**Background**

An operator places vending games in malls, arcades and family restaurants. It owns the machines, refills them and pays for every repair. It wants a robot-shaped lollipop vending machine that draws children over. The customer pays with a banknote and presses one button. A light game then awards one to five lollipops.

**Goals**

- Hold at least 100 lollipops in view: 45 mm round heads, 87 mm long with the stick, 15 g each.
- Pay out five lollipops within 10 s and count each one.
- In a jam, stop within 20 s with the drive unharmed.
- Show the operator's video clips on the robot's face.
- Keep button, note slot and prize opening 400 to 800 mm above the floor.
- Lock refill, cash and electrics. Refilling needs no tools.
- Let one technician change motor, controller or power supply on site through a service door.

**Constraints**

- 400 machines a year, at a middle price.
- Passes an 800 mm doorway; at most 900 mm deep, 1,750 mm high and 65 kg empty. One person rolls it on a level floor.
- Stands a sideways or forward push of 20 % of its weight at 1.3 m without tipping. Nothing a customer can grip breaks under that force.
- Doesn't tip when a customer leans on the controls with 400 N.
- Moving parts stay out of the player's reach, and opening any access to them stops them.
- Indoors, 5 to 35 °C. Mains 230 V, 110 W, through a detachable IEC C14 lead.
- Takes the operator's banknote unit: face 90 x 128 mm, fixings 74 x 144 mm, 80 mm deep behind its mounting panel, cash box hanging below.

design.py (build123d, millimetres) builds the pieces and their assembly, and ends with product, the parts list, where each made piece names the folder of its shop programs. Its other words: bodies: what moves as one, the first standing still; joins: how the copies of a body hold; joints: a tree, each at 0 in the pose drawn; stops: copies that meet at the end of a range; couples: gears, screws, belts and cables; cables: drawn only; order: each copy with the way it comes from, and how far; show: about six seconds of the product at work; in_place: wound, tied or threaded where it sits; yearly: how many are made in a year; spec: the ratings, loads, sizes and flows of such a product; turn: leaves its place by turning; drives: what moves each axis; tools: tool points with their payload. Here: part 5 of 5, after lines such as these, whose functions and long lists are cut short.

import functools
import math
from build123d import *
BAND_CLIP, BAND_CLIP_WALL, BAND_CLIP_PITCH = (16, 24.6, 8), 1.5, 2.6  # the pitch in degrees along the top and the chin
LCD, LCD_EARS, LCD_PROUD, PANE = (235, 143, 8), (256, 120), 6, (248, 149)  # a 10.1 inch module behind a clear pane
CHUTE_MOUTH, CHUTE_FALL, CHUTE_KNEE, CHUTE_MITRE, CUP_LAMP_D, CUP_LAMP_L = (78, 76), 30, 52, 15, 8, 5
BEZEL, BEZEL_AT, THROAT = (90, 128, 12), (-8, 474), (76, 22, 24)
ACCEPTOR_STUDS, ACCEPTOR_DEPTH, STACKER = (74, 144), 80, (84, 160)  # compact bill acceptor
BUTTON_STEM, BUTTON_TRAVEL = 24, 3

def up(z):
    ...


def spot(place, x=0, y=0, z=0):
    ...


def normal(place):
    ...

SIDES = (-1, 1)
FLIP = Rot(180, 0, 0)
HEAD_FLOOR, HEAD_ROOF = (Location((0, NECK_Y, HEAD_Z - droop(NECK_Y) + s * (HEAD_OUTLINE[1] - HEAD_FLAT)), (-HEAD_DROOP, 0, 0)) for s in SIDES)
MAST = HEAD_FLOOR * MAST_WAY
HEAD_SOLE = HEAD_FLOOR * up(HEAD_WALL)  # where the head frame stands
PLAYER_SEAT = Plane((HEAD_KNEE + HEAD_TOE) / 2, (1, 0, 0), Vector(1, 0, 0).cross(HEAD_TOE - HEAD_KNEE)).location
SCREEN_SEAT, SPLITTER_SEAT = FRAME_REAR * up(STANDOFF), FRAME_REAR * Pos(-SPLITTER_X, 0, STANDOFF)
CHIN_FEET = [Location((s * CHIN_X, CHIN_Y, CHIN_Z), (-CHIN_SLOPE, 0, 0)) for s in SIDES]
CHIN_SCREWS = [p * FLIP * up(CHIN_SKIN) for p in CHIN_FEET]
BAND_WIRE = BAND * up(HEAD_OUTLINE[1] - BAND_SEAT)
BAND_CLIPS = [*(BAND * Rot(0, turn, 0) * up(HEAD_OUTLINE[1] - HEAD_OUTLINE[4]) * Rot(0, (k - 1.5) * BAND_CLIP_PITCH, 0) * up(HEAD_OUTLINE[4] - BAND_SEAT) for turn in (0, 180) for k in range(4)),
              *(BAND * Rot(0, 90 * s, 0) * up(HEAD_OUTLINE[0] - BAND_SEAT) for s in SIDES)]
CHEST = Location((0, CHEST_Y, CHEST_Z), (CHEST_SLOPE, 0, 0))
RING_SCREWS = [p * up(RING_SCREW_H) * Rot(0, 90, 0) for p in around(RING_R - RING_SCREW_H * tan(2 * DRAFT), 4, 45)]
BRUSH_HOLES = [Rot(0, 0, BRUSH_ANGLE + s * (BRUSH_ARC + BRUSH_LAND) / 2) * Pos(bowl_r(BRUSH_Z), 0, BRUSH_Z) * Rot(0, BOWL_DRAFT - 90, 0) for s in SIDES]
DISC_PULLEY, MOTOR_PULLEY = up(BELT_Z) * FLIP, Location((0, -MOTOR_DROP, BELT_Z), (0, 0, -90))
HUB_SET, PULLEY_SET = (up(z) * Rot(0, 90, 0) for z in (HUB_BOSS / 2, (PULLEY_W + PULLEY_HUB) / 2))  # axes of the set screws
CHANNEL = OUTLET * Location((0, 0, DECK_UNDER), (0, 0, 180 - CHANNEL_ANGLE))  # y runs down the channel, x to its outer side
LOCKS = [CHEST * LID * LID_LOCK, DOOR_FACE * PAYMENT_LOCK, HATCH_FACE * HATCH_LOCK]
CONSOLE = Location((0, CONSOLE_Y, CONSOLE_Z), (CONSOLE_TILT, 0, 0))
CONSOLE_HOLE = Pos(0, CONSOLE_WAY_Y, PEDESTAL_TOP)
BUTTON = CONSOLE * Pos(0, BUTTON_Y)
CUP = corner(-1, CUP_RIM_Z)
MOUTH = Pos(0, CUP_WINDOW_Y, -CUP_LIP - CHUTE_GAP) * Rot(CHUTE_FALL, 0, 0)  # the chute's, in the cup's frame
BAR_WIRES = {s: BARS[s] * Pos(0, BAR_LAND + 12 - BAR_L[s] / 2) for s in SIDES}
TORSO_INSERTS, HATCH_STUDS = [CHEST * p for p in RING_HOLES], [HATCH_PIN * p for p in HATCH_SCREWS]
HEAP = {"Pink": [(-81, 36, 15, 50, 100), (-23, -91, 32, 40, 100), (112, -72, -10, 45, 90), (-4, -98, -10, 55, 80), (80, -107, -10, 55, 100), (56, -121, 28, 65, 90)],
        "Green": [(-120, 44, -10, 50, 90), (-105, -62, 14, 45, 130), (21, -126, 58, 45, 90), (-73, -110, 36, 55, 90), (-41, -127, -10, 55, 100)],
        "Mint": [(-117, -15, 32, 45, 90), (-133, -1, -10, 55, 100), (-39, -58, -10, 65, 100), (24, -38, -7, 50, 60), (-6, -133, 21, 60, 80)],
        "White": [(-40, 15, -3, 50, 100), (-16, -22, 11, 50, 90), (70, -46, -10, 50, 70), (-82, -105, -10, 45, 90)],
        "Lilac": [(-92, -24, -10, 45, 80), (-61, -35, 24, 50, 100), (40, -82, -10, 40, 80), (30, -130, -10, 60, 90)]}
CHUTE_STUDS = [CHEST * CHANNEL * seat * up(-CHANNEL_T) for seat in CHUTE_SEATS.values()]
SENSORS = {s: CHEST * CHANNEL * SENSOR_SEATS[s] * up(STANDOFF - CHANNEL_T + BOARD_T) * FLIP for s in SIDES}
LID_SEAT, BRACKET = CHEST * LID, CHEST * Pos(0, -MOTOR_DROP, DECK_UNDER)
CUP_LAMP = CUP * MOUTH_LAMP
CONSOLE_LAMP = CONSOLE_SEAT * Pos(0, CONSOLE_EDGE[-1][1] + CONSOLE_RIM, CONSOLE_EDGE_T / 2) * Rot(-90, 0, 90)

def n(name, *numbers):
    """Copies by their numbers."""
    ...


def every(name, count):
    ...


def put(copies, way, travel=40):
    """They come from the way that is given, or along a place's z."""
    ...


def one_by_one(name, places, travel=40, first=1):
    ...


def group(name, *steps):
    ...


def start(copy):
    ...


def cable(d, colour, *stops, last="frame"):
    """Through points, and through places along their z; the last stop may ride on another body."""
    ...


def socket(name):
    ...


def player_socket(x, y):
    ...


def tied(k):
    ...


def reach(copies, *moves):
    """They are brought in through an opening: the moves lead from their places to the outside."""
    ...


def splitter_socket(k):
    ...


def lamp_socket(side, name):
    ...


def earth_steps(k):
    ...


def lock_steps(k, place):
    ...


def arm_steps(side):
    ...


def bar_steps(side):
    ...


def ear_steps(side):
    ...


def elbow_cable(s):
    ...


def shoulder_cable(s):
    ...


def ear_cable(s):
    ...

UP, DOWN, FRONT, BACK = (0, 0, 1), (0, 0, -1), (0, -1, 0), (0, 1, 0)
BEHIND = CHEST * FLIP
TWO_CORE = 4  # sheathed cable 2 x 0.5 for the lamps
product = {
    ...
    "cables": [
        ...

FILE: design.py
        cable(1, "white", player_socket(-16, -29), (-20, -5, 1220), SCREEN_SEAT * Pos(20, -40, LCD[2] - LCD_PROUD) * FLIP),  # flat video cable
        cable(TWO_CORE, "white", splitter_socket(5), (120, -5, 1335), SCREEN_SEAT * Pos(-80, 40, LCD[2] - LCD_PROUD) * FLIP),
        cable(TWO_CORE, "white", splitter_socket(4), (80, 0, 1380), BAND_WIRE * up(-25), BAND_WIRE * up(BAND_CLIP_WALL)),
        *(route(s) for route in (ear_cable, shoulder_cable, elbow_cable) for s in SIDES),
        *(cable(TWO_CORE, "white", lamp_socket(s, "bar"), (30 + 80 * s, -130, 190), BAR_WIRES[s] * up(-20), BAR_WIRES[s] * up(1)) for s in SIDES),
        cable(TWO_CORE, "white", socket("cup"), (-80, -100, 300), *(spot(CUP, *p) for p in ((70, -40, -70), (62, 60, -42), (36, 88, -26), (8, 80, -19))), CUP_LAMP * up(CUP_LAMP_L) * FLIP),
        cable(5, "black", socket("console"), (45, -175, 145), tied(4), (60, -262, 255), (60, -272, 480), (40, -308, 545), CONSOLE_HOLE * Pos(25, 0, -8), CONSOLE_HOLE * Pos(25, 0, 12), spot(BUTTON, 5, 0, -45)),
        cable(TWO_CORE, "white", spot(BUTTON, -5, 0, -45), spot(BUTTON, -28, -12, -28), CONSOLE_LAMP * Pos(0, 30, 2) * FLIP),
        cable(5, "black", socket("acceptor"), (40, -90, 160), (-40, -175, 150), tied(3) * Pos(0, -2), (-62, -262, 250), (-66, -310, 245), (-64, -355, 245), (-64, -378, 285), (-70, -365, 455), (BEZEL_AT[0] - STACKER[0] / 2, -365, 490), last="payment door"),  # its loop lets the door swing right open
    ],
    # Thread locker goes on the set screws, on all bolts with captive washers, and on the screws of castors, housing, motor, disc and cams.
    # The bowl's screws have a dry nylon patch, as the liquid would craze the polystyrene.
    "order": [
        start("Base plate-1"), put(every("Foot nut", 4), DOWN), put(every("Castor nut", 16), UP), put(every("Earth stud", 2), DOWN),
        put("Plinth skirt-1", DOWN), put(every("Post", 4) + every("Front post", 2), UP), group("bridge", start("Bridge-1"), put(every("Bridge nut", 2), DOWN)), put("@bridge", UP), put("Service panel-1", FRONT),
        put(every("Earth washer", 2), UP), put(every("Earth nut", 2), UP), put("Neck bush-1", UP, 15),
        *(put([f"{end} castor {part}-{k}" for part in ("plate", "fork", "wheel", "pedal")[:count]], DOWN, 80) for end, count in (("Front", 3), ("Rear", 4)) for k in (1, 2)),
        put(every("Castor bolt", 16), DOWN, 15), *(put(n("Levelling foot stud", k) + n("Levelling foot base", k), DOWN, 80) for k in range(1, 5)),
        group("neck", start("Neck-1"), put("Neck flange-1", DOWN), group("mast", start("Neck flange-2"), put("Mast-1", MAST)), put("@mast", UP)),
        put("@neck", UP), reach(every("Neck bolt", 4), (0, 0, -100), (0, 200, 0)),
        group("supply", start("Supply tray-1"), put(["Power supply-1", "Terminal cover-1"], UP), put(every("Supply screw", 4), DOWN)), put("@supply", UP), put(every("Tray screw", 4), UP),
        put(every("Board post", 6), UP), put("Main board-1", UP), put(every("Main board screw", 6), UP),
        put("Modem-1", UP), put(every("Modem screw", 2), UP),
        put(["Speaker-1", *every("Counter", 2)], FRONT, 60), put(every("Speaker screw", 4) + every("Counter screw", 4), FRONT), put(["Reset switch-1", "Reset plunger-1"], FRONT), put("Switch nut-1", BACK),
        group("deck", start("Deck-1"), put(every("Deck stud", 8), CHEST), put(every("Bowl nut", 3), BEHIND, 15),
              # Each bearing is pressed on by its inner ring while the shaft's hub end stands on the anvil, so no force goes through the balls.
              group("spindle", start("Shaft-1"), put(["Bearing outer ring-1", "Bearing inner ring-1"], BEHIND, 100)),
              group("bearings", start("Bearing housing-1"), put("@spindle", BEHIND, 100), put("Bearing spacer-1", BEHIND, 100),
                    put(["Bearing outer ring-2", "Bearing inner ring-2"], BEHIND, 60), put("Bore circlip-1", BEHIND, 60), put("Shaft circlip-1", BEHIND, 60)),
              put("@bearings", BEHIND), put("Centring plate-1", CHEST), put(every("Housing screw", 4), CHEST), put("Dust washer-1", CHEST), put("Hub-1", CHEST), put("Hub set screw-1", CHEST * HUB_SET, 25),
              group("channel", start("Prize channel-1"), put(n("Sensor standoff", 1, 2), SENSORS[-1], 15), put(n("Sensor standoff", 3, 4), SENSORS[1], 15),
                    *one_by_one("Chute stud", [p * FLIP for p in CHUTE_STUDS], 15),
                    put("Emitter board-1", SENSORS[-1] * FLIP), put(n("Sensor screw", 1, 2), SENSORS[-1] * FLIP), put("Receiver board-1", SENSORS[1] * FLIP), put(n("Sensor screw", 3, 4), SENSORS[1] * FLIP),
                    group("chute", start("Cup chute-1"), reach("Cup lamp-1", normal(CUP_LAMP) * -12, normal(CUP * MOUTH) * 80), put("Cup lamp nut-1", CUP_LAMP, 15)), put("@chute", CHEST * CHANNEL * Rot(-90, 0, 0)),
                    *one_by_one("Stud washer", CHUTE_STUDS, 15, 9), *one_by_one("Stud nut", CHUTE_STUDS, 15, 9)),
              put("@channel", BEHIND, 100), put(n("Stud washer", 5, 6, 7, 8), BEHIND, 100), put(n("Stud nut", 5, 6, 7, 8), BEHIND, 100),
              put("Disc pulley-1", BEHIND, 60), put("Disc pulley set screw-1", CHEST * DISC_PULLEY * PULLEY_SET, 60),
              group("motor", start("Motor bracket-1"), put(["Gearmotor-1", "Gearmotor shaft-1"], BEHIND, 50), put(every("Motor screw", 4), CHEST), put("Motor pulley-1", CHEST, 80),
                    put("Motor pulley set screw-1", CHEST * MOTOR_PULLEY * PULLEY_SET)),
              put("@motor", BEHIND, 100), put(every("Stud washer", 4), BEHIND, 100), put(every("Stud nut", 4), BEHIND, 100), {"put": ["Belt-1"], "in_place": "wound"}),  # stretched over the rims
        put(every("Post sleeve", 2), UP), put("@deck", FRONT, 400), put(every("Deck top bolt", 2), UP), put(every("Deck foot bolt", 2), FRONT, 50), put(every("Deck washer", 2), BACK, 20), put(every("Deck nut", 2), BACK, 20),
        {"put": every("Cable tie", 5), "in_place": "tied"},
        # The torso is fitted out on a stand, where every screw inside is reached through its open floor.
        group("torso", start("Torso-1"), put(every("Torso insert", len(TORSO_INSERTS)), CHEST), put(every("Torso rivet nut", 4), DOWN), put(every("Pedestal sleeve", 4), FRONT, 15),
              *(step for steps in (arm_steps, bar_steps) for s in SIDES for step in steps(s)),
              group("cup", start("Cup surround-1"), put(every("Cup insert", 2), CUP * FLIP, 15), put("Cup bowl-1", CUP)),
              put("@cup", CUP), *(reach(every(f"Cup {part}", 2), normal(CUP) * -60, (0, 0, -600)) for part in ("washer", "screw")),
              put(["Mains inlet-1", "Mains rocker-1"], BACK, 50), put(every("Inlet screw", 2), BACK), reach(every("Inlet nut", 2), (0, -80, 0), (0, 0, -150)), reach("Inlet boot-1", (0, -45, 0), (0, 0, -150)),
              put(["Door switch-1", "Door plunger-1"], BACK), reach("Switch nut-2", (0, -80, 0), (0, 0, -400)),
              group("pedestal", start("Pedestal-1"), put(every("Pedestal nut", 4), FRONT, 10), put("Kick plate-1", DOWN, 200), put("Strike-1", BACK, 20),
                    group("pedestal top", start("Pedestal top-1"), put(n("Pedestal nut", 5, 6, 7, 8), DOWN), earth_steps(3)[0]), put("@pedestal top", UP),
                    put(["Payment hinge fixed leaf-1", "Payment hinge moving leaf-1"], BACK, 20),
                    group("payment door", start("Payment door-1"), put(every("Acceptor stud", 4), FRONT), earth_steps(4)[0]), put("@payment door", FRONT), *earth_steps(3)[1:], *earth_steps(4)[1:],
                    put(["Bill acceptor-1", "Bill throat-1"], BACK, 140), put(every("Acceptor nut", 4), BACK, 15), *lock_steps(2, LOCKS[1]),
                    group("payment switch", start("Switch plate-1"), put("Switch spacer-1", FRONT, 15), put(["Door switch-2", "Door plunger-2"], FRONT), put("Switch nut-3", BACK)),
                    put("@payment switch", BACK), put(every("Switch plate screw", 2), BACK),
                    group("console skirt", start("Console skirt-1"), put(every("Console sleeve", 4), DOWN, 15), put(every("Console insert", 4), CONSOLE)), put("@console skirt", UP), put(every("Console bolt", 4), UP, 25),
                    put("Console edge-1", CONSOLE), put("Console lamp strip-1", CONSOLE_LAMP, 15),
                    group("button", start("Console panel-1"), put(["Button bezel-1", "Button lens-1"], BUTTON, 70), put("Button nut-1", BUTTON * FLIP, 60)),
                    put("@button", CONSOLE, 70), put(every("Console screw", 4), CONSOLE)),
              put("@pedestal", FRONT), reach(every("Pedestal bolt", 4), (0, 80, 0), (0, 0, -550)),
              group("rear door", start("Rear door-1"), earth_steps(5)[0], put("Door stiffener-1", FRONT), put(["Rear hinge fixed leaf-1", "Rear hinge moving leaf-1"], FRONT),
                    put(every("Rear hinge stud", 4), BACK, 20), *earth_steps(5)[1:], *lock_steps(3, LOCKS[2])[:2]),
              put("@rear door", BACK), *(reach(copies, (0, -80, 0), (0, 0, -750)) for copies in (every("Rear hinge washer", 4), every("Rear hinge nut", 4), "Rear cam-1", "Cam screw-3"))),
        put("@torso", UP, 1500), put(every("Torso bolt", 4), DOWN, 25),
        group("bowl", start("Bowl-1"), *one_by_one("Bowl insert", [CHEST * p for p in BRUSH_HOLES], 15), put("Dome gasket-1", CHEST)),
        put("@bowl", CHEST, 80), put(every("Bowl screw", 3), CHEST, 80),  # the housing's screws get their last turn now, through the hub
        group("disc", start("Disc-1"), put(every("Rim screw", 4), CHEST)), put("@disc", CHEST, 80), put(every("Disc washer", 4), CHEST), put(every("Disc screw", 4), CHEST),
        put("Wiper brush-1", CHEST), *one_by_one("Brush screw", [CHEST * p for p in BRUSH_HOLES], 15),
        put([copy for name, heads in HEAP.items() for copy in every(f"{name} lollipop", len(heads))], CHEST, 150),
        put(every("Ring board", 4), CHEST, 150), put("Light divider-1", CHEST, 150),
        group("dome", start("Dome-1"), put("Lid ring-1", LID_SEAT),
              group("lid", start("Lid-1"), put(every("Lid insert", 2), LID_SEAT), put(["Lid hinge fixed leaf-1", "Lid hinge moving leaf-1"], LID_SEAT), put(every("Lid screw", 2), LID_SEAT)), put("@lid", LID_SEAT),
              put(every("Lid ring screw", 4), LID_SEAT), put(every("Lid ring nut", 4), LID_SEAT * FLIP, 10), *lock_steps(1, LOCKS[0]), put("Key-1", LID_SEAT)),
        put("@dome", CHEST, 150), put(every("Divider washer", 8), CHEST), put(every("Divider screw", 8), CHEST),
        put("Number ring-1", CHEST, 230), *one_by_one("Ring screw", [CHEST * p for p in RING_SCREWS], 15),
        group("head", start("Head shell-1"), put(every("Neck sleeve", 4), HEAD_FLOOR * FLIP, 15), put(every("Crest sleeve", 4), HEAD_ROOF, 15), *ear_steps(-1), *ear_steps(1),
              *one_by_one("Band clip", BAND_CLIPS, 30), *one_by_one("Clip screw", BAND_CLIPS, 30), {"put": ["Light band-1"], "in_place": "wound"},
              group("crest", start("Crest-1"), put(every("Crest rivet nut", 4), HEAD_ROOF * FLIP)), put("@crest", UP, 100), reach(every("Crest bolt", 4), normal(HEAD_ROOF) * -170, (0, -300, 0))),
        put("@head", MAST, 450),
        group("head frame", start("Head frame-1"), put(every("Face nut", 8), BACK, 10), put(every("Chin nut", 2), CHIN_FEET[0], 10), put(every("Player standoff", 4), PLAYER_SEAT * FLIP), put(every("Screen standoff", 6), FRONT, 15),
              put("Video player-1", PLAYER_SEAT, 20), put(every("Player screw", 4), PLAYER_SEAT, 15), put(["Screen-1", "Head splitter-1"], BACK), put(every("Screen screw", 6), BACK)),
        {**reach("@head frame", (0, -300, 0)), "turn": {"at": [0, -300, 1100], "axis": [1, 0, 0], "angle": 10}},  # foot first, then its top swings in under the crest
        *(reach(n("Neck bolt", 6 + s, 7 + s), normal(HEAD_SOLE) * 60, (130 * s, 0, 20), (0, 0, 70), (80 * s, -60, 0), (0, -250, 0)) for s in SIDES),
        put(every("Chin screw", 2), CHIN_SCREWS[0], 15), reach("Brow shell-1", (0, -20, -50), (0, -80, 0)), put(every("Brow screw", 4), FRONT),
        group("face", start("Face panel-1"), put("Screen pane-1", BACK)), put("@face", FRONT), put(every("Face screw", 4), FRONT),
    ],
    "show": [{"move": {"button": BUTTON_TRAVEL}, "seconds": 0.3}, {"move": {"button": 0}, "seconds": 0.3}, {"light": True, "seconds": 0.6},
             {"move": {"disc": -270}, "seconds": 3.4, "steady": True}, {"move": {"lid lock": 90}, "seconds": 0.4}, {"move": {"lid": 90}, "seconds": 0.7}, {"move": {"lid": 0}, "seconds": 0.7},
             {"move": {"lid lock": 0}, "seconds": 0.3}],
    "spec": {"size": [710, 815, 1565], "grams": 56000, "volts": 230, "watts": 110},
}
